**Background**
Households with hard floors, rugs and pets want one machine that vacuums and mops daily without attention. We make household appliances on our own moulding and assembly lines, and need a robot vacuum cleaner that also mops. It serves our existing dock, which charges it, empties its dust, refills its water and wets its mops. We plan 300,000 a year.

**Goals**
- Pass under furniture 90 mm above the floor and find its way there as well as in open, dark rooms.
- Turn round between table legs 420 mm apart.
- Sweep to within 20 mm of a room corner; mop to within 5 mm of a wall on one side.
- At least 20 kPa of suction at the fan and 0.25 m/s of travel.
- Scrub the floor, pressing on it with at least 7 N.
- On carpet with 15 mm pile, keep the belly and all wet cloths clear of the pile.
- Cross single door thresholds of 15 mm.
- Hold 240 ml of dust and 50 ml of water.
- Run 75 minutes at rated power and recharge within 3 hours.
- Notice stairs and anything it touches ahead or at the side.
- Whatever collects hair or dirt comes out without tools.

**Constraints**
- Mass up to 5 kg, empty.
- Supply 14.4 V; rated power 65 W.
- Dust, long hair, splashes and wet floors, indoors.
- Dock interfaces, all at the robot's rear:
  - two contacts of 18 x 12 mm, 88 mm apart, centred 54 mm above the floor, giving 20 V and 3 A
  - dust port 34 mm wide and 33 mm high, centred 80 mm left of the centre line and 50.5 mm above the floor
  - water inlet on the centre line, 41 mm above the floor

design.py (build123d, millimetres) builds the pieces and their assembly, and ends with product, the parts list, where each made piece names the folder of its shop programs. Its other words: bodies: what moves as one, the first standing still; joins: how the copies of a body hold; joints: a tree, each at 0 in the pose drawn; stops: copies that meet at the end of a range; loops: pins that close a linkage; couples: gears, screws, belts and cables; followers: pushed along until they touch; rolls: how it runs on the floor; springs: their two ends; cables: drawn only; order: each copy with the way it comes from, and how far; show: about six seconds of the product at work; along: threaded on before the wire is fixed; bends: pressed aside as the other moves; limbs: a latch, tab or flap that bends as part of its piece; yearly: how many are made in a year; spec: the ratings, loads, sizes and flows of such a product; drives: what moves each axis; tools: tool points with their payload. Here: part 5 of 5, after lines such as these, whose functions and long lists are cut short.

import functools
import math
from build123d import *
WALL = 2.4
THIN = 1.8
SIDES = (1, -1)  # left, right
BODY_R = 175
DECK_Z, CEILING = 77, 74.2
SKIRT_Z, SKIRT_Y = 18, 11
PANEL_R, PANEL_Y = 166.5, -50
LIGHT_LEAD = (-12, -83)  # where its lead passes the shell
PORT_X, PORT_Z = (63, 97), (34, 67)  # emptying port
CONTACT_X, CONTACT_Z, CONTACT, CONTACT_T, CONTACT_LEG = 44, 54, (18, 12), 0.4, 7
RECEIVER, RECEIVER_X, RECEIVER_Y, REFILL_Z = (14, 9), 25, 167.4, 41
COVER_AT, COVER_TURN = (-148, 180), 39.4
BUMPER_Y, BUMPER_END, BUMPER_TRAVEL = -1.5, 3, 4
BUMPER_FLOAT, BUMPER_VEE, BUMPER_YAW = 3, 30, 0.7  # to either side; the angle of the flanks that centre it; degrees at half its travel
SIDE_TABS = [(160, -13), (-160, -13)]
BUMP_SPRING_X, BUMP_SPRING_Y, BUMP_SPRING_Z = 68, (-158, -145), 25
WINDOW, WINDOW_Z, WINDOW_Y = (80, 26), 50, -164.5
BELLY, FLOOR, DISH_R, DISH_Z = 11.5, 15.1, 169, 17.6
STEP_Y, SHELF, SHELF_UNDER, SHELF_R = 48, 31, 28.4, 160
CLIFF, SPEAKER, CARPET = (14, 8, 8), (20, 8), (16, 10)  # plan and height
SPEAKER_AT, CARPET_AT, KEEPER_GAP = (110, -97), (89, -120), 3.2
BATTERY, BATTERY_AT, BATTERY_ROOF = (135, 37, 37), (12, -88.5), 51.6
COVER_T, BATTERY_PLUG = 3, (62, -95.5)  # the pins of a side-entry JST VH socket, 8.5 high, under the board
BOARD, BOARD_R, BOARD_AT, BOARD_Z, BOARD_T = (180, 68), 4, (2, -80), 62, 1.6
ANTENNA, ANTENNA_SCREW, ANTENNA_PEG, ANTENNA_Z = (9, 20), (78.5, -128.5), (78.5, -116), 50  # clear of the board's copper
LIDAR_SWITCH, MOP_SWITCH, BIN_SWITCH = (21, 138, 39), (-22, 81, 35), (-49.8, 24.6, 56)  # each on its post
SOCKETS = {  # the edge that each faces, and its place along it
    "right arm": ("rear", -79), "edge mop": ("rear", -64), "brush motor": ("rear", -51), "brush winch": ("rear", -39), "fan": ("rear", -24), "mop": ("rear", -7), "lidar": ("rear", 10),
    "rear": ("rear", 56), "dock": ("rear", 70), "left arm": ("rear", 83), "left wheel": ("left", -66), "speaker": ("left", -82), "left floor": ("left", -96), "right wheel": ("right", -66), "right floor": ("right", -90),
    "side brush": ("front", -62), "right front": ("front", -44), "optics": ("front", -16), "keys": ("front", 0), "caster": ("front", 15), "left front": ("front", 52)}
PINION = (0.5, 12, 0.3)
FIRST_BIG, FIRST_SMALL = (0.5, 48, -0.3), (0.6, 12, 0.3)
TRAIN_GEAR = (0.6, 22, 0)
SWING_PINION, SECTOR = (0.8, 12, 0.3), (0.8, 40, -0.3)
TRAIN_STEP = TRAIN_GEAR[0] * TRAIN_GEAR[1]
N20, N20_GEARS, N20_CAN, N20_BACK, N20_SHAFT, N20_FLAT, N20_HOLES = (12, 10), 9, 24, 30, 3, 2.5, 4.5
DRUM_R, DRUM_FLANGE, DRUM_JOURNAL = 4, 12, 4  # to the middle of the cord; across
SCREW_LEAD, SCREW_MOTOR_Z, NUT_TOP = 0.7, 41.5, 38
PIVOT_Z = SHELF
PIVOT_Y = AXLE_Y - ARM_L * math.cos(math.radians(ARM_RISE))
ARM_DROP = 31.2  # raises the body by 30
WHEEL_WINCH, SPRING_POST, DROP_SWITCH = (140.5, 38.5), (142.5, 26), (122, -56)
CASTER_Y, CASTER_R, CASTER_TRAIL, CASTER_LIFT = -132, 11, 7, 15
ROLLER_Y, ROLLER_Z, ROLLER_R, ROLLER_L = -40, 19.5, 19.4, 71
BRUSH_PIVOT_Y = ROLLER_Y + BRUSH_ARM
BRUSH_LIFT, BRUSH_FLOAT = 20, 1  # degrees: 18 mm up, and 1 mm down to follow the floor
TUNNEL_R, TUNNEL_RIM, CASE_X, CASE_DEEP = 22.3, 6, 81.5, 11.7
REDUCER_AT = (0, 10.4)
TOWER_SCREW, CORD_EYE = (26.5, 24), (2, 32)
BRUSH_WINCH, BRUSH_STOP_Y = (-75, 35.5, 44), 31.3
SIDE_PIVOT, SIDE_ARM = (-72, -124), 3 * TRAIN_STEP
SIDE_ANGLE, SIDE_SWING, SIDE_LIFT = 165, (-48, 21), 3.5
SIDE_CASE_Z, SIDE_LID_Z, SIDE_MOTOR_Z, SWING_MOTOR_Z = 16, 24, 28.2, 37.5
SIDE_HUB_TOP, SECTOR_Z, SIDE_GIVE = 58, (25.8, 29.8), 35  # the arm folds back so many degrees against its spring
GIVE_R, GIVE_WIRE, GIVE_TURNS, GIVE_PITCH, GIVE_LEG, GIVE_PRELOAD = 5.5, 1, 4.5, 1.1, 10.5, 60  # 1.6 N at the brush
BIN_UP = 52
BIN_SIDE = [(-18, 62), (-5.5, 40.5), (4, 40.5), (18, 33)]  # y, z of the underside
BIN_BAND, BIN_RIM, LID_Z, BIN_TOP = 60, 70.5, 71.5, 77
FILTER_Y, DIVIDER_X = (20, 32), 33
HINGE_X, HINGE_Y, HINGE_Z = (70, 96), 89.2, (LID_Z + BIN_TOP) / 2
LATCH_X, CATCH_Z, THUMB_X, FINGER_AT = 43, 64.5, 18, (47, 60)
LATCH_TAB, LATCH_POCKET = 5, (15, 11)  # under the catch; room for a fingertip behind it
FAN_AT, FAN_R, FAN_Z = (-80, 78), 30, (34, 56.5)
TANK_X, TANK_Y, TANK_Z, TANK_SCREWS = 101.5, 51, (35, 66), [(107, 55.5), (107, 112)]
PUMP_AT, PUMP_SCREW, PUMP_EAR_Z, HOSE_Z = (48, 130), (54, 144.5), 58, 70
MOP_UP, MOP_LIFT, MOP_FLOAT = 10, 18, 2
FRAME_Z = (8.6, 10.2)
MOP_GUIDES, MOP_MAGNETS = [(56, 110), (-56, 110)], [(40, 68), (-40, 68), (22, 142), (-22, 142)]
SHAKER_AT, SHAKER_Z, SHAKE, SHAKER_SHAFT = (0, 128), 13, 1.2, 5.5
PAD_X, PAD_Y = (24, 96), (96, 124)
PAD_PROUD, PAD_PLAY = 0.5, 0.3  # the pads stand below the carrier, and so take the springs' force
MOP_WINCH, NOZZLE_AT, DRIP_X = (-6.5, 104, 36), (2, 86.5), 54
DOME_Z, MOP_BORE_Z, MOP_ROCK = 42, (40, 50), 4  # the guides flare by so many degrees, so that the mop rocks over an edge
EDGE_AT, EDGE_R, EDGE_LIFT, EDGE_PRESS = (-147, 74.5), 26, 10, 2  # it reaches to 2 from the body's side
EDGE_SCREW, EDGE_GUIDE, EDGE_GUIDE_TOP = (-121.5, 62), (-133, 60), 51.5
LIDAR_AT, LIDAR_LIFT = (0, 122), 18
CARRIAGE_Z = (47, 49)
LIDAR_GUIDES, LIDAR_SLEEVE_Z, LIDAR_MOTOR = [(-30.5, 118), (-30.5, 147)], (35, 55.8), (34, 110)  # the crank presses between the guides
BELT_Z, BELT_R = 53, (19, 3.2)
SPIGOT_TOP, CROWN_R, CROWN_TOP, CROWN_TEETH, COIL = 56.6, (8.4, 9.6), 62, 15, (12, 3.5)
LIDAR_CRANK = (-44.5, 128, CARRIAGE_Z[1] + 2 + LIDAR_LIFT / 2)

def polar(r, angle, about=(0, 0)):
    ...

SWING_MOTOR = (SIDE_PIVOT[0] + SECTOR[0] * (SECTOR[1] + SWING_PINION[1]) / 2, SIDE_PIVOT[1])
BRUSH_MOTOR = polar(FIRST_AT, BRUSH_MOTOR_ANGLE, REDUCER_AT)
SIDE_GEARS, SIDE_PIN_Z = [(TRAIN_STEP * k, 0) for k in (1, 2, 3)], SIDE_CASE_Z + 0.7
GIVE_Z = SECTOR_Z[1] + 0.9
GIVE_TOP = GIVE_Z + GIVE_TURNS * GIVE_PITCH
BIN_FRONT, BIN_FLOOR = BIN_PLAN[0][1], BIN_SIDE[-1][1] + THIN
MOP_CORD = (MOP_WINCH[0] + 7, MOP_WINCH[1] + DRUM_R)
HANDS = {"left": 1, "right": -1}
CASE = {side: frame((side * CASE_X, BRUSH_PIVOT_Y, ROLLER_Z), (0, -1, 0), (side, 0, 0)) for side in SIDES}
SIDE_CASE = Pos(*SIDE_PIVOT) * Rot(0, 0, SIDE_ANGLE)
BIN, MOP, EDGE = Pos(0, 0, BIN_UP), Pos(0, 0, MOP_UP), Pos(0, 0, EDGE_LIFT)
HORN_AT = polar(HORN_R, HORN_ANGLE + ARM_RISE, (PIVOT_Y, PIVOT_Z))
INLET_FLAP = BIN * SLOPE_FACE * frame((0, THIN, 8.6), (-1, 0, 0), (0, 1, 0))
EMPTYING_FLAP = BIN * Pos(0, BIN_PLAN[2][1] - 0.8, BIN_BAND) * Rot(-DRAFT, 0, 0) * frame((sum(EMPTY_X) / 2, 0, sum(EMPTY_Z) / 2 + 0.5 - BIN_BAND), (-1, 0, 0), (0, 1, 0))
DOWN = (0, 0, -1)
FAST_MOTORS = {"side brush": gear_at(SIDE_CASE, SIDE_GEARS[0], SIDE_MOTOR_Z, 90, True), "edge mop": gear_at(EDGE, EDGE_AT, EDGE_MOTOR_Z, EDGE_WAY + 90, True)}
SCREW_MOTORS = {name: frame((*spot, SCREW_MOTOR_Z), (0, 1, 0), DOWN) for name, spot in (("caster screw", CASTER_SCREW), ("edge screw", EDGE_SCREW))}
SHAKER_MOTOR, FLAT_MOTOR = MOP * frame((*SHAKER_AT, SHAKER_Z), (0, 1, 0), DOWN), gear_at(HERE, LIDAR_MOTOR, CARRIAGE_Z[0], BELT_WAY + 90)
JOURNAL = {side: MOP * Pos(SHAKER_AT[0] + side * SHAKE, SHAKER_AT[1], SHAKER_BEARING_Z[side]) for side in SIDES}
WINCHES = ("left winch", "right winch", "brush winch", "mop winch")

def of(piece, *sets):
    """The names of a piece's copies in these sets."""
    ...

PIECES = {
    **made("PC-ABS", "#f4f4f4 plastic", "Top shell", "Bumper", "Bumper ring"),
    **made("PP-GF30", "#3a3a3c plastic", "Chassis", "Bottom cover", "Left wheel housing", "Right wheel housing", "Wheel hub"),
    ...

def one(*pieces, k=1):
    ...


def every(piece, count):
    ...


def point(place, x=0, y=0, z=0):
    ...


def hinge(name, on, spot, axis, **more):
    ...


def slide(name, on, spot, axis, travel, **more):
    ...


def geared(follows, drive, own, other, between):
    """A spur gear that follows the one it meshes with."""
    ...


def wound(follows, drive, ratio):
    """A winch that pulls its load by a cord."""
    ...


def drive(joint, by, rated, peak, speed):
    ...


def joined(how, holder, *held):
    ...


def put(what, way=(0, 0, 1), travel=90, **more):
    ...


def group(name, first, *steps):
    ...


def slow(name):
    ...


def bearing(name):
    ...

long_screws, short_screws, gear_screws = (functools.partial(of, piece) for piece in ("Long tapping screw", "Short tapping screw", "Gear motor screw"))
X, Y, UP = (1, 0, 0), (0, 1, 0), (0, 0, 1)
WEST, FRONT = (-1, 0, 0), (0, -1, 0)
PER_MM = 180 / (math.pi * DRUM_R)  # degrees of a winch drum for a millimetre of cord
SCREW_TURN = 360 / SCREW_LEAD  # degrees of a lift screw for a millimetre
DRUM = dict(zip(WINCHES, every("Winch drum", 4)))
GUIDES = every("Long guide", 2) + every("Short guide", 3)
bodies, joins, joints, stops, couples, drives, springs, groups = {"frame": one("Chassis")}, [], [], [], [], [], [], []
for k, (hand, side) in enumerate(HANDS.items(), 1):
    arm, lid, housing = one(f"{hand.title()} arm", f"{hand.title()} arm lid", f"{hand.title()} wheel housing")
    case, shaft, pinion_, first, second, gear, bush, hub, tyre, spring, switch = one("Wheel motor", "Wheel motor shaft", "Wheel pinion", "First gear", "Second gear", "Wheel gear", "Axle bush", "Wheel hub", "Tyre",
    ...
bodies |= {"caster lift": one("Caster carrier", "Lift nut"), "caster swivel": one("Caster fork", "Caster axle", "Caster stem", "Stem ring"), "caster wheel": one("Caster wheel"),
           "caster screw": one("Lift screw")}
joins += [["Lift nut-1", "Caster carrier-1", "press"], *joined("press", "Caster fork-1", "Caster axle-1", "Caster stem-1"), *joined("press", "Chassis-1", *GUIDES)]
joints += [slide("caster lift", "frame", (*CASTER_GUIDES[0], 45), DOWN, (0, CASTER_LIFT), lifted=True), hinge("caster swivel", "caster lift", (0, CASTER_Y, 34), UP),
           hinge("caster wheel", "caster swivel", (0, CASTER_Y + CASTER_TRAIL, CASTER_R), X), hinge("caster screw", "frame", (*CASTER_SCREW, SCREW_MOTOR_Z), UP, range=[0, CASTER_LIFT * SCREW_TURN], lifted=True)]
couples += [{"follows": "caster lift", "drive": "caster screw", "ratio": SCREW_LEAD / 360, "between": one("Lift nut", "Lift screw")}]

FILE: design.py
drives += [drive("caster screw", one("Lift motor", "Lift screw"), 0.015, 0.03, 3600)]
groups += [group("caster", "Caster fork-1", put("Caster wheel-1", DOWN, 30), put("Caster axle-1", X, 30), put("Caster stem-1", UP, 15), put("Stem ring-1", UP, 10)),
           group("caster lift", "Caster carrier-1", put("Lift nut-1", UP, 15)),
           *(group(name, f"Screw bracket-{k}", put(one("Lift motor", "Lift screw", k=k), UP, 35), put(gear_screws(name), DOWN, 30)) for k, name in enumerate(SCREW_MOTORS, 1))]

# Main brush: the blades run rearward over the floor, and their twist leads to the gap in the middle. The bridge's limit of 2.2 A sets the peak torque.
deck = one("Brush deck", "Left brush case", "Right brush case", "Left brush lid", "Right brush lid", "Brush motor", "Brush guard", "Guard lip") + every("Cross shaft bush", 2) + every("Felt seal", 2)
bodies |= {"brush lift": deck + every("Idler pin", 7) + every("Bearing outer ring", 4) + every("Brush motor screw", 2) + short_screws("left brush lid", "right brush lid"),
           "main brush": one("Cross shaft") + every("Keyed gear", 2), "brush reducer": ["First gear-3"], "brush rotor": one("Brush motor shaft", "Brush pinion"),
           "brush winch": [slow("brush winch")[1], DRUM["brush winch"]]}
joins += [["Brush pinion-1", "Brush motor shaft-1", "press"], ["Brush guard-1", "Brush deck-1", "snap"], ["Guard lip-1", "Brush guard-1", "glue"],
          ["Air boot-1", "Bin well-1", "glue"],
          *([DRUM[name], slow(name)[1], "press"] for name in WINCHES[2:])]
joints += [hinge("brush lift", "frame", (0, BRUSH_PIVOT_Y, ROLLER_Z), WEST, range=[-BRUSH_FLOAT, BRUSH_LIFT], lifted=True), hinge("main brush", "brush lift", (0, BRUSH_PIVOT_Y, ROLLER_Z), X),
           hinge("brush reducer", "brush lift", point(CASE[-1], *REDUCER_AT), X), hinge("brush rotor", "brush lift", point(CASE[-1], *BRUSH_MOTOR), X), hinge("brush winch", "frame", BRUSH_WINCH, WEST)]
couples += [geared("brush reducer", "main brush", FIRST_SMALL, TRAIN_GEAR, ["First gear-3", "Keyed gear-2"]), geared("brush rotor", "brush reducer", PINION, FIRST_BIG, ["Brush pinion-1", "First gear-3"]),
            wound("brush winch", "brush lift", CORD_EYE[1] / DRUM_R)]
drives += [drive("main brush", one("Brush motor", "Brush motor shaft"), 0.05, 0.17, 7700), drive("brush lift", slow("brush winch"), 1, 3, 55)]
for k, (hand, side) in enumerate(HANDS.items(), 1):
    case, lid, spindle, core, roller = one(*(f"{hand.title()} {name}" for name in ("brush case", "brush lid", "spindle", "roller core", "roller")))
    keyed, keeper, bush, felt = one("Keyed gear", "Roller stud", "Cross shaft bush", "Felt seal", k=k)
    pins, out, inward = of("Idler pin", f"{hand} case pins"), (side, 0, 0), (-side, 0, 0)
    inner, outer = bearing(f"{hand} case bearing"), bearing(f"{hand} lid bearing")
    magnet = of("Magnet", f"{hand} roller")[0]
    names = ["main brush", *(f"{hand} idler {n}" for n in (1, 2, 3)), f"{hand} roller"]
    gears = [keyed, *of("Idler gear", *names), spindle]
    bodies |= {name: [gear] for name, gear in zip(names[1:4], gears[1:4])} | {f"{hand} roller": [spindle, keeper, core, magnet, roller, inner[0], outer[0]]}
    joins += [*joined("press", case, bush, inner[1], *pins), [outer[1], lid, "press"], *joined("press", spindle, inner[0], outer[0], keeper), [magnet, core, "glue"], [magnet, keeper, "magnet"],
              [roller, core, "overmould"], [felt, case, "glue"], [case, "Brush deck-1", "weld"]]
    joints += [hinge(name, "brush lift", point(CASE[side], TRAIN_STEP * n), X) for n, name in enumerate(names) if n]
    couples += [geared(names[n], names[n - 1], TRAIN_GEAR, TRAIN_GEAR, [gears[n], gears[n - 1]]) for n in (1, 2, 3, 4)]
    groups += [group(f"{hand} case", case, put([*pins, bush], out, 20), put(inner, out, 20), put(felt, inward, 15)), group(f"{hand} spindle", spindle, put(keeper, inward, 15)),
               group(f"{hand} roller", core, put(roller, inward, 80, in_place="poured"), put(magnet, out, 20))]  # moulded on
groups += [group("guard", "Brush guard-1", put("Guard lip-1", DOWN, 10)),
           group("brush unit", "Brush deck-1", put("@left case", X, 30), put("@right case", WEST, 30), put(every("Pivot cap", 2), UP, 15), put("Cross shaft-1", X, 200), put(one("Brush motor", "Brush motor shaft"), X, 20), put(every("Brush motor screw", 2), WEST, 20),
                 put("Brush pinion-1", WEST, 20), *(step for k, (hand, side) in enumerate(HANDS.items(), 1) for step in (
                     *(put(gear, (side, 0, 0), 35) for gear in (f"Keyed gear-{k}", *of("Idler gear", *(f"{hand} idler {n}" for n in (1, 2, 3))), f"@{hand} spindle", *["First gear-3"] * (side < 0))),
                     put(bearing(f"{hand} lid bearing"), (side, 0, 0), 15), put(f"{hand.title()} brush lid-1", (side, 0, 0), 15), put(short_screws(f"{hand} brush lid"), (side, 0, 0), 15)))),
           *(group(name, slow(name), put(DRUM[name], way, 20)) for name, way in (("brush winch", WEST), ("mop winch", X)))]

# Side brush: the sector swings the arm, which its spring holds out against it; what the arm meets folds it back
SIDE_IDLER, SIDE_MAGNET = of("Idler gear", "side idler")[0], of("Magnet", "side brush")[0]
bodies |= {"side arm": one("Swing sector", "Swing spring"),
           "side case": one("Side brush case", "Side brush lid", "Side brush pin", "Push-on ring", "Fast gear motor") + short_screws("side lid") + gear_screws("side brush"),
           "side brush": one("Side brush spindle", "Side brush hub") + every("Tuft", 2) + ["Roller stud-3", SIDE_MAGNET], "side idler": [SIDE_IDLER], "side rotor": ["Fast gear motor shaft-1", "Keyed gear-3"],
           "swing": [slow("swing")[1], "Swing pinion-1"]}
joins += [["Side brush pin-1", "Side brush case-1", "press"], ["Push-on ring-1", "Side brush lid-1", "press"], ["Swing pinion-1", slow("swing")[1], "press"], *joined("glue", "Side brush hub-1", SIDE_MAGNET, *every("Tuft", 2)),
          ["Roller stud-3", "Side brush spindle-1", "press"], [SIDE_MAGNET, "Roller stud-3", "magnet"]]
joints += [{"name": "side arm", "type": "turn-slide", "on": "frame", "moves": "side arm", "at": [*SIDE_PIVOT, 28], "axis": list(UP), "range": {"turn": list(SIDE_SWING), "slide": [0, SIDE_LIFT]}},
           hinge("side case", "side arm", (*SIDE_PIVOT, 28), DOWN, range=[0, SIDE_GIVE], after={"side arm.turn": SIDE_SWING[1]}),
           *(hinge(name, "side case", point(SIDE_CASE, *spot, 20), UP) for name, spot in zip(("side rotor", "side idler", "side brush"), SIDE_GEARS)), hinge("swing", "frame", (*SWING_MOTOR, SWING_MOTOR_Z), UP)]
couples += [geared("side idler", "side brush", TRAIN_GEAR, TRAIN_GEAR, [SIDE_IDLER, "Side brush spindle-1"]), geared("side rotor", "side idler", TRAIN_GEAR, TRAIN_GEAR, ["Keyed gear-3", SIDE_IDLER]),
            geared("swing", "side arm.turn", SWING_PINION, SECTOR, one("Swing pinion", "Swing sector"))]
drives += [drive("side brush", one("Fast gear motor", "Fast gear motor shaft"), 0.03, 0.06, 1200), drive("side arm.turn", slow("swing"), 0.35, 0.65, 140)]
springs += [{"copy": "Swing spring-1", "from": ["side case", point(SIDE_CASE, GIVE_R, -GIVE_LEG, GIVE_Z)], "to": ["side arm", point(SIDE_CASE, -GIVE_R, -GIVE_LEG, GIVE_TOP)]}]
groups += [group("side lid", "Side brush lid-1", put("Swing sector-1", UP, 40), put("Swing spring-1", UP, 35), put("Push-on ring-1", UP, 30),
                 put(one("Fast gear motor", "Fast gear motor shaft"), UP, 30), put(gear_screws("side brush"), DOWN, 20), put("Keyed gear-3", DOWN, 15)),
           group("side spindle", "Side brush spindle-1", put("Roller stud-3", DOWN, 15)),
           group("side unit", "Side brush case-1", put("Side brush pin-1", UP, 20), put("@side spindle", UP, 25), put(SIDE_IDLER, UP, 15), put("@side lid", UP, 20), put(short_screws("side lid"), UP, 15)),
           group("side brush", "Side brush hub-1", put(every("Tuft", 2), DOWN, 15), put(SIDE_MAGNET, UP, 15)),
           group("swing", "Motor bracket-1", put(slow("swing"), UP, 20), put(gear_screws("swing"), DOWN, 20), put("Swing pinion-1", DOWN, 15))]

# Mop and edge mop. They and the main brush can go below the floor's level, to press on it and follow it
PADS = one("Left mop pad", "Right mop pad")
RINGS = {hand: one(*(f"{hand.title()} shaker bearing {ring} ring" for ring in ("inner", "outer"))) for hand in HANDS}
INNER_RINGS = [rings[0] for rings in RINGS.values()]
bodies |= {"mop lift": one("Mop frame", "Mop carrier", "Mop grip", "Mop cloth", "Cloth bead", "Shaker motor") + every("Pad keeper", 4) + short_screws("mop grip")
           + of("Guide pin", "mop guides") + of("Magnet", "frame magnets", "carrier magnets") + of("Motor screw", "shaker"),
           "shaker": one("Shaker motor shaft", "Mop eccentric") + INNER_RINGS, **{f"{hand} shaker bearing": rings[1:] for hand, rings in RINGS.items()},
           "left pad": [PADS[0], "Pad cloth-1"], "right pad": [PADS[1], "Pad cloth-2"], "mop winch": [slow("mop winch")[1], DRUM["mop winch"]],
           "edge lift": one("Edge mop carriage") + one("Lift nut", "Fast gear motor", k=2) + of("Guide pin", "edge guide") + gear_screws("edge mop"),
           "edge mop": ["Fast gear motor shaft-2", *one("Edge mop disc", "Edge mop cushion", "Edge mop cloth"), *of("Magnet", "edge mop")], "edge screw": ["Lift screw-2"]}
joins += [*joined("press", "Mop frame-1", *of("Guide pin", "mop guides")), *joined("glue", "Mop frame-1", *of("Magnet", "frame magnets")), *joined("glue", "Mop carrier-1", *of("Magnet", "carrier magnets")),
          *([a, b, "magnet"] for a, b in zip(of("Magnet", "carrier magnets"), of("Magnet", "frame magnets"))), ["Cloth bead-1", "Mop cloth-1", "sew"],
          ["Mop eccentric-1", "Shaker motor shaft-1", "press"], *joined("press", "Mop eccentric-1", *INNER_RINGS), *joined("press", "Edge mop carriage-1", "Lift nut-2", *of("Guide pin", "edge guide")),
          *joined("glue", "Edge mop disc-1", *of("Magnet", "edge mop")), *joined("magnet", "Fast gear motor shaft-2", *of("Magnet", "edge mop")),
          *joined("weld", "Mop carrier-1", *every("Pad keeper", 4)), ["Edge mop cushion-1", "Edge mop disc-1", "glue"],
          *([cloth, holder, "glue"] for cloth, holder in zip(one("Mop cloth", "Edge mop cloth") + every("Pad cloth", 2), one("Mop carrier", "Edge mop cushion") + PADS))]  # the cloths hold by hook tape and peel off for washing
joints += [slide("mop lift", "frame", (*MOP_GUIDES[0], 45), UP, (-MOP_UP - MOP_FLOAT, MOP_LIFT - MOP_UP), lifted=True), hinge("shaker", "mop lift", point(SHAKER_MOTOR), UP), hinge("mop winch", "frame", MOP_WINCH, X),
           *(slide(f"{hand} pad", "mop lift", point(MOP, side * sum(PAD_X) / 2, sum(PAD_Y) / 2, 4), (-side, 0, 0), (0, 2 * SHAKE)) for hand, side in HANDS.items()),
           *(hinge(f"{hand} shaker bearing", "shaker", point(JOURNAL[side]), UP) for hand, side in HANDS.items()),
           slide("edge lift", "frame", (*EDGE_GUIDE, 40), UP, (-EDGE_LIFT - EDGE_PRESS, 0), lifted=True), hinge("edge mop", "edge lift", point(FAST_MOTORS["edge mop"]), UP),
           hinge("edge screw", "frame", (*EDGE_SCREW, SCREW_MOTOR_Z), DOWN, range=[-(EDGE_LIFT + EDGE_PRESS) * SCREW_TURN, 0], lifted=True)]
couples += [wound("mop winch", "mop lift", PER_MM), {"follows": "edge lift", "drive": "edge screw", "ratio": SCREW_LEAD / 360, "between": one("Lift nut", "Lift screw", k=2)}]
drives += [drive("mop lift", slow("mop winch"), 30, 95, 30), drive("shaker", one("Shaker motor", "Shaker motor shaft"), 0.006, 0.014, 24000),
           drive("edge screw", one("Lift motor", "Lift screw", k=2), 0.015, 0.03, 3600), drive("edge mop", one("Fast gear motor", "Fast gear motor shaft", k=2), 0.03, 0.06, 1320)]
springs += [{"copy": f"Mop spring-{k}", "from": ["mop lift", [*spot, FRAME_Z[1] + MOP_UP]], "to": ["frame", [*spot, DOME_Z]]} for k, spot in enumerate(MOP_GUIDES, 1)]
groups += [group("eccentric", "Mop eccentric-1", put(RINGS["left"], UP, 10), put(RINGS["right"], DOWN, 10)),
           group("mop frame", "Mop frame-1", put(of("Magnet", "frame magnets"), DOWN, 10), put(one("Shaker motor", "Shaker motor shaft"), UP, 20), put(of("Motor screw", "shaker"), DOWN, 15), put("@eccentric", DOWN, 15),
                 put(every("Mop spring", 2), UP, 30)),
           group("cloth", "Mop cloth-1", put("Cloth bead-1", UP, 10)),
           group("mop", "Mop carrier-1", put(of("Magnet", "carrier magnets"), UP, 15), put("Mop grip-1", DOWN, 20), put(short_screws("mop grip"), UP, 15), put("@cloth", DOWN, 10),
                 put(PADS[1], UP, 20), put(PADS[0], UP, 20), put(every("Pad keeper", 4), UP, 10), put(every("Pad cloth", 2), DOWN, 10)),
           group("edge carriage", "Edge mop carriage-1", put("Lift nut-2", UP, 15), put(one("Fast gear motor", "Fast gear motor shaft", k=2), UP, 35), put(gear_screws("edge mop"), DOWN, 20)),
           group("edge mop", "Edge mop disc-1", put(of("Magnet", "edge mop"), DOWN, 10), put("Edge mop cushion-1", DOWN, 10), put("Edge mop cloth-1", DOWN, 10))]

# Lidar: springs raise it against the top shell, so that it gives way to a push; the crank draws it down
LIDAR_BEARING = one("Lidar bearing inner ring", "Lidar bearing outer ring")
bodies |= {"lidar lift": one("Lidar carriage", "Lidar turret", "Lidar cap", "Lidar coil") + ["Flat motor-1", LIDAR_BEARING[0]] + of("Motor screw", "lidar motor") + short_screws("turret") + one("Lidar belt"),
           "lidar": one("Lidar rotor", "Lidar head") + LIDAR_BEARING[1:] + short_screws("lidar head"), "lidar rotor": ["Flat motor shaft-1", "Lidar pulley-1"], "lidar crank": [slow("lidar crank")[1], "Lidar crank-1"]}
joins += [[LIDAR_BEARING[0], "Lidar carriage-1", "glue"], [LIDAR_BEARING[1], "Lidar rotor-1", "glue"], ["Lidar coil-1", "Lidar carriage-1", "glue"], ["Lidar cap-1", "Lidar turret-1", "glue"],
          ["Lidar pulley-1", "Flat motor shaft-1", "press"], ["Lidar crank-1", slow("lidar crank")[1], "press"]]
joints += [slide("lidar lift", "frame", (*LIDAR_GUIDES[0], 48), UP, (0, LIDAR_LIFT)), hinge("lidar", "lidar lift", (*LIDAR_AT, BELT_Z), UP), hinge("lidar rotor", "lidar lift", (*LIDAR_MOTOR, BELT_Z), UP),
           hinge("lidar crank", "frame", LIDAR_CRANK, X, range=[0, 180])]
couples += [{"follows": "lidar rotor", "drive": "lidar", "between": one("Lidar pulley", "Lidar rotor"), "belt": "Lidar belt-1"}]
drives += [drive("lidar", one("Flat motor", "Flat motor shaft"), 0.003, 0.012, 2000), drive("lidar crank", slow("lidar crank"), 0.12, 0.38, 400)]
springs += [{"copy": f"Lidar spring-{k}", "from": ["frame", [*spot, SHELF]], "to": ["lidar lift", [*spot, CARRIAGE_Z[0]]]} for k, spot in enumerate(LIDAR_GUIDES, 1)]
groups += [group("lidar", "Lidar carriage-1", put(one("Flat motor", "Flat motor shaft"), DOWN, 20), put(of("Motor screw", "lidar motor"), UP, 15), put(["Lidar pulley-1", "Lidar coil-1"], UP, 15),
                 put(LIDAR_BEARING, UP, 15), put("Lidar rotor-1", UP, 15), put("Lidar belt-1", UP, 20), put("Lidar head-1", UP, 15), put(short_screws("lidar head"), UP, 20), put("Lidar turret-1", UP, 35),
                 put(short_screws("turret"), DOWN, 15), put("Lidar cap-1", UP, 10)),
           group("lidar crank", slow("lidar crank"), put("Lidar crank-1", X, 20))]

# Bumper, bin, air, water and shell
LATCH_BEND, FLAP_OPEN = 7, 60
bodies |= {"bumper": one("Bumper", "Bumper ring", "Bezel", "Sensor window", "Lens trim"), "fan": one("Impeller"),
           "bin": one("Bin", "Hinge pin", "Bin side cover", "Lid seal", "Inlet flap", "Emptying flap", "Flap plate", "Emptying seal"), "bin lid": one("Bin lid"), "filter": one("Filter") + of("Magnet", "filter")}
joins += [*joined("weld", "Bumper-1", "Bumper ring-1"), ["Bezel-1", "Bumper-1", "glue"], ["Sensor window-1", "Bezel-1", "glue"], ["Lens trim-1", "Sensor window-1", "glue"],
          *joined("glue", "Filter-1", *of("Magnet", "filter")), ["Hinge pin-1", "Bin-1", "press"], ["Flap plate-1", "Emptying flap-1", "glue"], ["Bin side cover-1", "Bin-1", "weld"], *joined("glue", "Bin-1", "Lid seal-1", "Emptying seal-1"),
          *joined("glue", "Bin-1", "Inlet flap-1", "Emptying flap-1"), ["Port flap-1", "Top shell-1", "glue"],  # each flap along its upper edge only
          *joined("glue", "Bin well-1", "Inlet seal-1", "Outlet seal-1", "Fan duct-1"), ["Emptying duct-1", "Bin well-1", "weld"], ["Fan duct lid-1", "Fan duct-1", "weld"], ["Fan gasket-1", "Fan-1", "glue"], ["Muffler-1", "Exhaust hood-1", "glue"],
          *joined("weld", "Tank lid-1", "Water tank-1", "Vent membrane-1", "Level probe-1", *every("Hose elbow", 2)), ["Overflow valve-1", "Water tank-1", "press"],
          *joined("glue", "Top shell-1", "Front panel-1", "Light strip-1", "Key board-1"), ["Eye window-1", "Front panel-1", "glue"],
          *joined("glue", "Rear panel-1", "Refill valve-1", *every("Dock receiver", 2), *every("Charge contact", 2)),
          *joined("glue", "Top shell-1", *of("Magnet", "shell magnets")), *joined("glue", "Rear cover-1", *of("Magnet", "cover magnets")),
          ["Computer module-1", "Main board-1", "solder"], ["Thermal pad-1", "Computer module-1", "glue"]]
joints += [{"name": "bumper", "type": "turn-slide", "on": "frame", "moves": "bumper", "at": [0, SIDE_TABS[0][1], SKIRT_Z + 1], "axis": list(Y), "about": list(UP),
            "range": {"slide": [0, BUMPER_TRAVEL], "turn": [-BUMPER_YAW, BUMPER_YAW]}, "after": {"bumper.slide": BUMPER_TRAVEL / 2}},
           hinge("fan", "frame", (*FAN_AT, 45), UP),
           slide("bin", "frame", (30, 30, BIN_TOP), UP, (-BIN_UP, BIN_UP + 10), loose=True),
           hinge("bin lid", "bin", point(BIN, sum(HINGE_X) / 2, HINGE_Y, HINGE_Z), WEST, range=[0, 180], after={"latch": LATCH_BEND}, holds_by="hand"),
           slide("filter", "bin", point(BIN, 0, sum(FILTER_Y) / 2, BIN_BAND), UP, (0, 45), after={"latch": LATCH_BEND, "bin lid": 120}, comes_out=True, holds_by="hand")]  # the shut lid holds the filter down
COVER_RISE = 140
COVER_PIVOT = polar(math.hypot(*COVER_AT) / 2 / math.tan(math.radians(COVER_TURN / 2)), math.degrees(math.atan2(COVER_AT[1], COVER_AT[0])) + 90, (COVER_AT[0] / 2, COVER_AT[1] / 2))
bodies["rear cover"] = one("Rear cover") + of("Magnet", "cover magnets")
joints += [{"name": "rear cover", "type": "turn-slide", "on": "frame", "moves": "rear cover", "at": [*COVER_PIVOT, 0], "axis": list(UP), "range": {"slide": [0, 320], "turn": [-COVER_TURN, 0]},
            "after": {"rear cover.slide": COVER_RISE}, "loose": True}]
drives += [drive("fan", one("Fan", "Impeller"), 0.0055, 0.008, 440000)]  # 177 m/s at the blade tips, for 22 kPa
springs += [{"copy": f"Bumper spring-{k}", "from": ["bumper", [side * BUMP_SPRING_X, BUMP_SPRING_Y[0], BUMP_SPRING_Z]], "to": ["frame", [side * BUMP_SPRING_X, BUMP_SPRING_Y[1] - 0.1, BUMP_SPRING_Z]]}
            for k, side in enumerate(SIDES, 1)]
groups += [group("bumper", "Bumper-1", {"put": ["Bezel-1"], "path": [[0, 5, 0], [0, 0, 60]]}, put("Sensor window-1", FRONT, 25), put("Lens trim-1", FRONT, 25), put("Bumper ring-1", UP, 10), put(every("Bumper spring", 2), Y, 15)),
           group("duct", "Fan duct-1", put("Fan duct lid-1", UP, 10)),
           group("well", "Bin well-1", put(["Inlet seal-1", "Outlet seal-1"], UP, 40), put("Emptying duct-1", Y, 20), put("Air boot-1", FRONT, 30), put("@duct", (-0.7071, 0.7071, 0), 20)),
           group("hood", "Exhaust hood-1", put("Muffler-1", DOWN, 50)),
           group("tank", "Water tank-1", put("Tank lid-1", UP, 40), put(["Vent membrane-1", "Level probe-1", *every("Hose elbow", 2)], UP, 35), put("Overflow valve-1", DOWN, 10)),
           group("board", "Main board-1", put("Computer module-1", UP, 10), put("Thermal pad-1", UP, 10)),
           group("rear panel", "Rear panel-1", put(["Refill valve-1", *every("Dock receiver", 2)], FRONT, 20), *(put(f"Charge contact-{k}", (side * CONTACT_X / BODY_R, 0.968, 0), 15) for k, side in enumerate(SIDES, 1))),
           group("shell", "Top shell-1", put(of("Magnet", "shell magnets") + ["Key board-1", *every("Bumper switch", 2)], DOWN, 20), put(short_screws("bumper switches"), DOWN, 20), put("Port flap-1", FRONT, 20),
                 put("Light strip-1", UP, 10)),
           group("front panel", "Front panel-1", put("Eye window-1", UP, 10)), group("rear cover", "Rear cover-1", put(of("Magnet", "cover magnets"), DOWN, 10)),
           group("filter", "Filter-1", put(of("Magnet", "filter"), WEST, 10)),
           group("bin", "Bin-1", put("Inlet flap-1", (0, 0.6, 0.8), 50), put(["Emptying flap-1", "Emptying seal-1"], Y, 10), put("Flap plate-1", Y, 10), put("Bin side cover-1", X, 10), put("Lid seal-1", UP, 10),
                 put("@filter", UP, 50), put("Bin lid-1", UP, 20), put("Hinge pin-1", X, 35))]

order = [
    *groups, {"put": one("Chassis")},
    put(["Speaker-1", "Carpet sensor-1", "Pump-1", "Fan cradle-1", *every("Cliff sensor", 4)]), put(of("Flange screw", "keepers") + long_screws("pump")),
    put(GUIDES), put("@caster lift"), put("@caster screw"),
    put(["@left drive", "@right drive"]), put(["@left housing", "@right housing"]), put(long_screws("housings")), put(every("Wheel spring", 2)),
    put("@brush unit"), put(short_screws("pivot caps")),
    put("@side unit"), put("@swing"), put(short_screws("bracket")),
    put("@mop frame", DOWN), put(of("Guide pin", "mop guides")), put("@edge carriage", DOWN), put(of("Guide pin", "edge guide")), put("@edge screw"), put(long_screws("bridges")),
    put(["@brush winch", "@mop winch"]), put(every("Motor clamp", 2)), put(short_screws("clamps")[:4]), put([*every("Home switch", 2), "Bin switch-1", "Side laser-1", "Antenna-1"]), put(short_screws("switches")),
    put(every("Lidar spring", 2)), put("@lidar"), put("@lidar crank"), put("Motor clamp-3"), put(short_screws("clamps")[4:]),
    put(one("Fan", "Impeller")), put("Fan gasket-1"), put("@well"), put(["@hood", "@tank"]), put(long_screws("well", "air", "tank")), put("@rear panel", Y, 40), put(of("Flange screw", "rear panel")),
    put("@board"), put(long_screws("board")), put("Heat spreader-1"), put(every("Spreader screw", 2)),
    put("@bumper"), put("Bumper strip-1"), *({"put": [f"Bumper keeper-{k}"], "path": [[0, 0, 43], [-side * 4, 0, 0], [0, 0, 30]]} for k, side in enumerate(SIDES, 1)),
    put(long_screws("strip")), put("Front optics-1"), put(long_screws("optics")),
    put("@shell"), put(long_screws("shell"), DOWN), put("@front panel"),  # the shell's one lead is plugged in while it hangs 100 above the chassis
    put("Battery-1", DOWN), put("Bottom cover-1", DOWN), put(long_screws("battery"), DOWN),
    *({"put": [f"@{hand} roller"], "path": [[-side * 11.7, 0, 0], [0, 0, -60]]} for hand, side in HANDS.items()), put("@guard", DOWN),
    put(["@caster", "@mop", "@edge mop", "@side brush"], DOWN), put("@bin"), put("@rear cover"),
]


def lead(d, finish, *stops):
    """A cable through points; a body's name holds for the points that follow it. It leaves a plug straight."""
    body, through = "frame", []
    for stop in stops:
        if isinstance(stop, str):
            body = stop
        else:
            through.append([body, stop.position if isinstance(stop, Axis) else Vector(stop)])
    ways = [(b[1] - a[1]).normalized() for a, b in zip(through, through[1:])]
    ways = [(a + b).normalized() for a, b in zip(ways[:1] + ways, ways + ways[-1:])]
    if isinstance(stops[0], Axis):
        ways[0] = stops[0].direction
    return {"d": d, "finish": finish, "through": [[body, [round(v, 1) for v in spot], [round(v, 2) for v in way]] for (body, spot), way in zip(through, ways)]}


def plug(name):
    """Where a lead leaves its plug on the main board, and which way."""
    edge, place = SOCKETS[name]
    x, y = {"rear": (0, 1), "front": (0, -1), "left": (1, 0), "right": (-1, 0)}[edge]
    return Axis((BOARD_AT[0] + x * BOARD[0] / 2 if x else place, BOARD_AT[1] + y * BOARD[1] / 2 if y else place, BOARD_Z + BOARD_T + 2.4), (x, y, 0))


def harness(finishes, d, *stops):
    """Leads that run side by side."""
    cores, aside = [{"d": d, "finish": finish, "through": []} for finish in finishes], Vector(1, 0, 1)
    for body, spot, way in lead(d, None, *stops)["through"]:
        aside = (aside - Vector(way) * aside.dot(Vector(way))).normalized()
        for k, core in enumerate(cores):
            shift = aside.rotate(Axis((0, 0, 0), way), 360 * k / len(cores)) * (d / 2 / math.sin(math.pi / len(cores)))
            core["through"].append([body, [round(v, 1) for v in Vector(spot) + shift], way])
    return cores


def flap(name, piece, place, half, root, length, axis):
    """The part of a flat rubber flap below its glued edge."""
    return {"name": name, "of": piece, "box": [[-half, root - length, -1], [half, root, 2]], "at": point(place, 0, root, 1), "axis": list(axis), "range": [0, FLAP_OPEN]}


def port_flap():
    """The curved flap in the skirt, which bends under its tab."""
    x, root = sum(PORT_X) / 2, PORT_Z[1] - 2
    y = math.sqrt((BODY_R - WALL) ** 2 - x ** 2)
    return {"name": "port flap", "of": "Port flap-1", "box": [[PORT_X[0], 130, PORT_Z[0]], [PORT_X[1], 180, root]], "at": [x, round(y, 1), root], "axis": [round(v, 3) for v in Vector(y, -x).normalized()], "range": [0, FLAP_OPEN]}


RED, BLACK = "#b02820 plastic", "black plastic"
twin = functools.partial(harness, (RED, BLACK))  # a lead and its return
trio = functools.partial(harness, (RED, BLACK, "white plastic"))

cord, hose = functools.partial(lead, 0.8, "#d8c860 plastic"), functools.partial(lead, 3, "clear")
signal, ribbon = functools.partial(lead, 1.5, "black plastic"), functools.partial(lead, 0.6, "white plastic")  # of several cores
PACK_CORE, POWER_CORE, MOTOR_CORE, THIN_CORE = 2, 1.5, 1, 0.7
PACK_WAY = [(-32, 16.2, 46.2), (-27, 16.8, 46.9), (6, 16.8, 46.9), (18, 16.6, 47)]  # in the bay's corners, long enough to unplug the pack outside it
PLUG_END = (BATTERY_PLUG[0] - 22, BATTERY_PLUG[1], BOARD_Z - 4.5)  # the mated plug ends 5 above the pack
PACK_PIN = Vector(*BATTERY_PLUG, BOARD_Z - PACK_CORE / 2)
RIGHT_WAY = [(-100, -10, 67), (-104, 24, 68)]  # beside the right wheel
LEFT_WAY = [(97, -30, 68), (104.5, -14, 69), (104.5, 24, 69)]  # between the bin and the left wheel
LEFT_REAR_WAY = [*LEFT_WAY, (104.5, 50, 71), (104.5, 86, 71), (96, 106, 70)]  # over the tank and the emptying duct
MIDDLE_WAY = [(-46, -27, 66), (-54, -8, 65), (-55, 24, 60), (-54, 42, 54), (-48, 57, 52), (-40, 72, 50)]  # under the fan duct

# Supply: the pack (14.4 V, 10 A through fuse F1) feeds VBAT through the main switch Q1. The power key closes it and the controller holds it; off, the robot takes 60 uA.
#   The dock (20 V, 3 A) charges the cells with 3.1 A ahead of the switch, and feeds the 5 V converter directly.
# VBAT: fan (3.8 A) and shaker (0.3 A), each with its own driver, and a bridge for each other motor, which limits its current: 2.2 A for both wheels and the main brush;
#   0.59 A for the four winches and the lidar crank; 0.36 A for both lift screws, side brush, swing and edge mop. The 12 V motors run at 12 V by pulse width, and an encoder that stands still shows a stall.
#   The watchdog and the power key open the main switch. No drive has a brake.
#   The controller slows the fan so that all loads together stay within 65 W.
#   Lidar and mop home on their switches; arms, brush lift, swing and both screws on their stops, within the current limit.
# +5V (step-down, 3 A; 2 A in use): computer module, speaker amplifier and, on a low-side switch, the pump. Switched from it: front optics, lidar coil and lidar motor.
# +3V3 (regulator, 0.5 A): controller, encoders, keys with their light strip, cliff, carpet, drop, bumper, home, bin, level and dock sensors and the side laser, each on an input of the controller. Each lead below starts at its plug.
cables = [
    lead(PACK_CORE, RED, *((x, BATTERY_AT[1] - y, z) for x, y, z in PACK_WAY), (27, -103.5, 51), (34, -101.6, 56.6), Vector(PLUG_END) - (0, 6, 0), PACK_PIN - (0, 6, 0)),
    lead(PACK_CORE, BLACK, *((x, BATTERY_AT[1] + y, z) for x, y, z in PACK_WAY[:2]), (-20, -72, 47), (-14, -72, 47), (4, -72.4, 47.2), (14, -78, 50), (24, -86.6, 51), (33, -89.4, 56.4), Vector(PLUG_END) + (0, 6, 0), PACK_PIN + (0, 6, 0)),
    signal((24, BATTERY_PLUG[1], BELLY + BATTERY[2]), (27, BATTERY_PLUG[1], 53.5), (34, BATTERY_PLUG[1], 57.2), PLUG_END, PACK_PIN),  # thermistor and gauge
    lead(1.1, BLACK, (10, -95, 66), (12, -103, 67), (24, -106, 69), (62, -107, 69.5), (78, -113, 67), (81.5, -118, 60), (81.5, -121, ANTENNA_Z + 1)),  # coaxial, to the antenna
    lead(PACK_CORE, RED, plug("dock"), (78, -35, 67), *LEFT_REAR_WAY, (76, 132, 69), (60, 153, 66), (47, 162, 60.5)),
    lead(PACK_CORE, BLACK, plug("dock"), (78, -35, 67), *LEFT_REAR_WAY, (76, 132, 69), (58, 153, 66), (30, 160, 63), (-20, 160, 63.5), (-41, 164, 61)),
    *trio(POWER_CORE, plug("fan"), (-33, -33, 66), (-62, -14, 66), (-80, 24, 66), (-87, 44, 62), (-88, 53, 56.5)),
    *twin(POWER_CORE, plug("brush motor"), (-49, -31, 63), (-46, -23, 53), "brush lift", (-42, -16.5, 43), (-42, -10.4, 37.8)),
    *trio(MOTOR_CORE, plug("brush winch"), (-42, -34, 66), *MIDDLE_WAY[:2], (-53, 24, 64), (-48.5, 33, 56), (-47.5, 35.5, 49.2)),
    signal(plug("brush winch"), (-42, -34, 66), *MIDDLE_WAY[:2], (-49, 12, 64), (-46, BIN_SWITCH[1] - 4, BIN_SWITCH[2] + 1.2)),
    *trio(MOTOR_CORE, plug("mop"), (-18, -34, 66), *MIDDLE_WAY, (-34, 86, 44), (-34, 98, 38)),
    signal(plug("mop"), (-18, -34, 66), *MIDDLE_WAY, (-33, 78, 44), (-28, 81, MOP_SWITCH[2] + 1.6)),
    *twin(THIN_CORE, plug("mop"), (-18, -34, 66), *MIDDLE_WAY, (-33, 92, 46), (-24, 108, 44), (-19.5, 118, 42), "mop lift", (-12, 126, 40), (-2, 135, 37.5)),
    *trio(MOTOR_CORE, plug("lidar"), (0, -34, 66), *MIDDLE_WAY, (-34, 88, 50), (-41, 104, 55), (-46, 112, 66), (-52, 119, 70.5), (-60, 123, 71.5), (-68, 127, 70), (-70, 128, 65)),
    *twin(THIN_CORE, plug("lidar"), (0, -34, 66), *MIDDLE_WAY, (-26, 85, 46), (-6, 93, 43), "lidar lift", (16, 96, 35), (31, 102, 33)),
    *trio(THIN_CORE, plug("lidar"), (0, -34, 66), *MIDDLE_WAY, (-31, 92, 46), (-18, 108, 44.5), "lidar lift", (-6, 117, 45.4), (-0.6, 121.5, 50), (0, 122, SPIGOT_TOP)),
    signal(plug("lidar"), (0, -34, 66), *MIDDLE_WAY, (-26, 85, 46), (-6, 93, 43), (12, 98, 42), (15, 112, 42), (18, 126, 42), (21, 134, LIDAR_SWITCH[2] + 1.2)),
    *trio(MOTOR_CORE, plug("edge mop"), (-72, -32, 66), *RIGHT_WAY, (-108, 48, 70), (-116.6, 60, 67.5)),
    *trio(THIN_CORE, plug("edge mop"), (-72, -32, 66), *RIGHT_WAY, (-114, 48, 70), (-132, 52, 71), (-143, 57, 70), "edge lift", (-148, 64, 64), (-148.5, 68.5, 58)),
    *trio(THIN_CORE, plug("right arm"), (-86, -32, 66), *RIGHT_WAY, (-114, 44, 67), (-128, 49.5, 67), (-146, 50, 67), (-156, 44, 65), (-161, 35, 62)),
    *twin(THIN_CORE, plug("rear"), (66, -34, 67), *LEFT_REAR_WAY, (74, 119, 69), (58, 125, 67)),
    signal(plug("rear"), (66, -34, 67), *LEFT_WAY, (106, 44, 71), (120, 58, 72), (130, 63.5, TANK_Z[1] + 3.6)),
    signal(plug("rear"), (66, -34, 67), *LEFT_REAR_WAY, (76, 132, 69), (56, 154, 66), (32, 162, 60), (25, 165.5, 46)),
    signal(plug("rear"), (66, -34, 67), *LEFT_REAR_WAY, (76, 132, 69), (56, 154, 66), (20, 161, 62), (-16, 163, 61), (-24, 164, 55), (-25, 165.5, 46)),
    *(core for (hand, side), way in zip(HANDS.items(), (LEFT_WAY, [(-86, -32, 66), *RIGHT_WAY]))
      for core in trio(THIN_CORE, plug(f"{hand} arm"), *way, (side * 110, 40, 68), (side * 128, 48.5, 69), (side * 145, 49, 69), (side * 150.6, 43, 67),
                       (side * 150.4, 39.5, 61), (side * 150.4, 39.5, 52), (side * 150, 39, 39), (side * 146.6, 38.5, 33))),
    *(core for hand, side in HANDS.items() for core in trio(POWER_CORE, plug(f"{hand} wheel"), (side * 101, -60, 63), (side * 102, -52, 54), f"{hand} arm", (side * 98.6, PIVOT_Y, PIVOT_Z + 11.7))),
    *(signal(plug(f"{hand} wheel"), (side * 106, -61, 66), (side * 118.5, DROP_SWITCH[1], 63)) for hand, side in HANDS.items()),
    *(signal(plug(f"{hand} floor"), (side * 106, -92, 62), (side * 127, -83, 47), (side * 134, -79, FLOOR + 8)) for hand, side in HANDS.items()),
    signal(plug("left floor"), (100, -103, 61), (95, -116, 45), (*CARPET_AT, FLOOR + 10)),
    *twin(THIN_CORE, plug("speaker"), (102, -87, 61), (110, -96, 42), (*SPEAKER_AT, FLOOR + SPEAKER[1])),
    signal(plug("left front"), (53, -127, 61), (54, -136, 44), (54, -136, FLOOR + 8)),
    signal(plug("right front"), (-43, -124, 65), (-44, -134, 57), (-50, -136, 46), (-54, -137, 36), (-54, -137, FLOOR + 8)),
    *(signal((side * 8, -141, CEILING - 1), (side * 16, -143, 71.8), (side * 36, -142, 71.5), (side * 46, -139, 69.4)) for side in SIDES),  # the bumper's switches, to the key board
    *trio(THIN_CORE, plug("side brush"), (-63, -124, 67), (-67, -131, 67.5), (-76, -132.5, 67), "side case", (-83, -127, 63), (-84.5, -123, SIDE_MOTOR_Z + N20_BACK)),
    *trio(MOTOR_CORE, plug("side brush"), (-61, -120, 66), (-56.4, -124, 63.5)),
    *trio(MOTOR_CORE, plug("caster"), (15, -122, 66.5), (17.6, -130, 67)),
    ribbon(plug("optics"), (-16, -130, 63), (-14, -141, 56), (-12, WINDOW_Y + 14.4, 54)),
    ribbon(plug("keys"), (0, -119, 66.5), (-5, -123, 68), (-14, -118, 69.5), (-24, -113, 69.6), (-70, -112.5, 69.6), (-75, -109, 69.8), (-70, -105.5, 70), (-34, -105.5, 70.4), (-24, -105.5, CEILING - 1)),  # a loop of 150
    ribbon((LIGHT_LEAD[0], PANEL_Y - 1.5, DECK_Z - 0.2), *((LIGHT_LEAD[0], y, z) for y, z in ((-57, 76.5), (-70, 76.5), (-79, 76.5), (-83, 75.4), (-86, 73.7)))),  # the light strip, to the key board
    hose((0, 168.4, REFILL_Z + 9), (5, 167, 58), (18, 164, 63), (52, 158, 65), (78, 138, 70), (109.6, 106.4, HOSE_Z)),
    hose((117.6, 86.4, HOSE_Z), (104, 100, HOSE_Z), (80, 125, HOSE_Z), (68, 130, HOSE_Z), (PUMP_AT[0] + 14, PUMP_AT[1], HOSE_Z)),
    hose((PUMP_AT[0], PUMP_AT[1] - 14, HOSE_Z), (49, 108, 68), (45, 98.5, 61), (36, 94, 52), (22, 96, 46), (8, 91, 41), "mop lift", (3, 87.5, 34), (*NOZZLE_AT, 17 + MOP_UP)),
    *(cord(f"{hand} arm", (side * (WHEEL_WINCH[0] - DRUM_R), HORN_AT[0] + 3.9, HORN_AT[1]), f"{hand} winch", (side * (WHEEL_WINCH[0] - DRUM_R), WHEEL_WINCH[1], HORN_AT[1])) for hand, side in HANDS.items()),
    cord("brush lift", point(CASE[-1], CORD_EYE[0] - 3, CORD_EYE[1], 0.9), "brush winch", (-CASE_X - 0.9, BRUSH_WINCH[1], BRUSH_WINCH[2] + DRUM_R)),
    cord("mop lift", point(MOP, *MOP_CORD, FRAME_Z[1]), "mop winch", (*MOP_CORD, MOP_WINCH[2])),
]

product = {
    "name": "Robot vacuum and mop",
    "yearly": 300000,
    "pieces": PIECES,
    "bodies": bodies,
    "joins": joins,
    "joints": joints,
    "stops": stops,
    "couples": couples,
    "followers": [{"joint": "lidar lift", "between": one("Lidar carriage", "Lidar crank"), "toward": 1}, {"joint": "side arm.slide", "between": one("Side brush case", "Chassis"), "toward": -1}],
    "loops": [{"between": [f"{hand} pad", f"{hand} shaker bearing"], "type": "slot", "at": point(JOURNAL[side], z=0.6), "axis": list(UP), "along": list(Y)} for hand, side in HANDS.items()],
    "limbs": [{"name": "latch", "of": "Bin lid-1", "box": [[LATCH_X - 5.5, BIN_FRONT, CATCH_Z - LATCH_TAB - 1], [LATCH_X + 5.5, BIN_FRONT + 3.9, BIN_TOP - THIN - 0.2]], "at": point(BIN, LATCH_X, BIN_FRONT + 2.1, BIN_TOP - THIN - 0.2),
               "axis": list(WEST), "range": [0, LATCH_BEND]},
              flap("inlet flap", "Inlet flap-1", INLET_FLAP, 24, 4.6, 13, X),  # opened by the fan
              flap("emptying flap", "Emptying flap-1", EMPTYING_FLAP, 12, 6.2, 16, X) | {"with": one("Flap plate")}, port_flap()],  # opened by the dock's suction
    "bends": [["Air boot-1", "Brush deck-1"]],
    "springs": springs,
    "drives": drives,
    "tools": [{"on": "Bin-1", "at": point(BIN, 60, 30, BIN_SIDE[-1][1]), "payload_kg": 0.14}, {"on": "Water tank-1", "at": [125, 80, TANK_Z[0]], "payload_kg": 0.07}],  # 270 ml of dust, 70 ml of water
    "rolls": {"along": list(FRONT), "wheels": [["left wheel", "Tyre-1"], ["right wheel", "Tyre-2"], ["caster wheel", "Caster wheel-1"]]},
    "cables": cables,
    "order": order,
    "show": [{"move": {"bin": -BIN_UP, "rear cover.slide": COVER_RISE}, "seconds": 0.8},
             {"move": {"rear cover.turn": -COVER_TURN}, "seconds": 0.7},
             {"move": {"rear cover.slide": DECK_Z - 0.9}, "seconds": 0.3},
             {"move": {"inlet flap": FLAP_OPEN, "lidar crank": 180, "mop lift": PAD_PROUD - MOP_UP, "edge screw": -EDGE_LIFT * SCREW_TURN, "side arm.turn": SIDE_SWING[1]}, "seconds": 1},
             {"move": {"roll": 400, "main brush": 1440, "side brush": 1080, "edge mop": 720, "shaker": 2160, "lidar": 1080, "fan": 3600}, "seconds": 3, "steady": True},
             {"move": {"bumper.slide": BUMPER_TRAVEL, "side case": SIDE_SWING[1]}, "seconds": 0.3},
             {"move": {"bumper.slide": 0, "side case": 0, "roll": 300, "brush lift": BRUSH_LIFT, "mop lift": MOP_LIFT - MOP_UP, "edge screw": 0, "side arm.turn": SIDE_SWING[0], "lidar crank": 0}, "seconds": 1.2},
             {"move": {"left arm": ARM_DROP, "right arm": ARM_DROP, "caster screw": CASTER_LIFT * SCREW_TURN}, "seconds": 1}],
    "spec": {"grams": 4500, "volts": 14.4, "watts": 65},
}
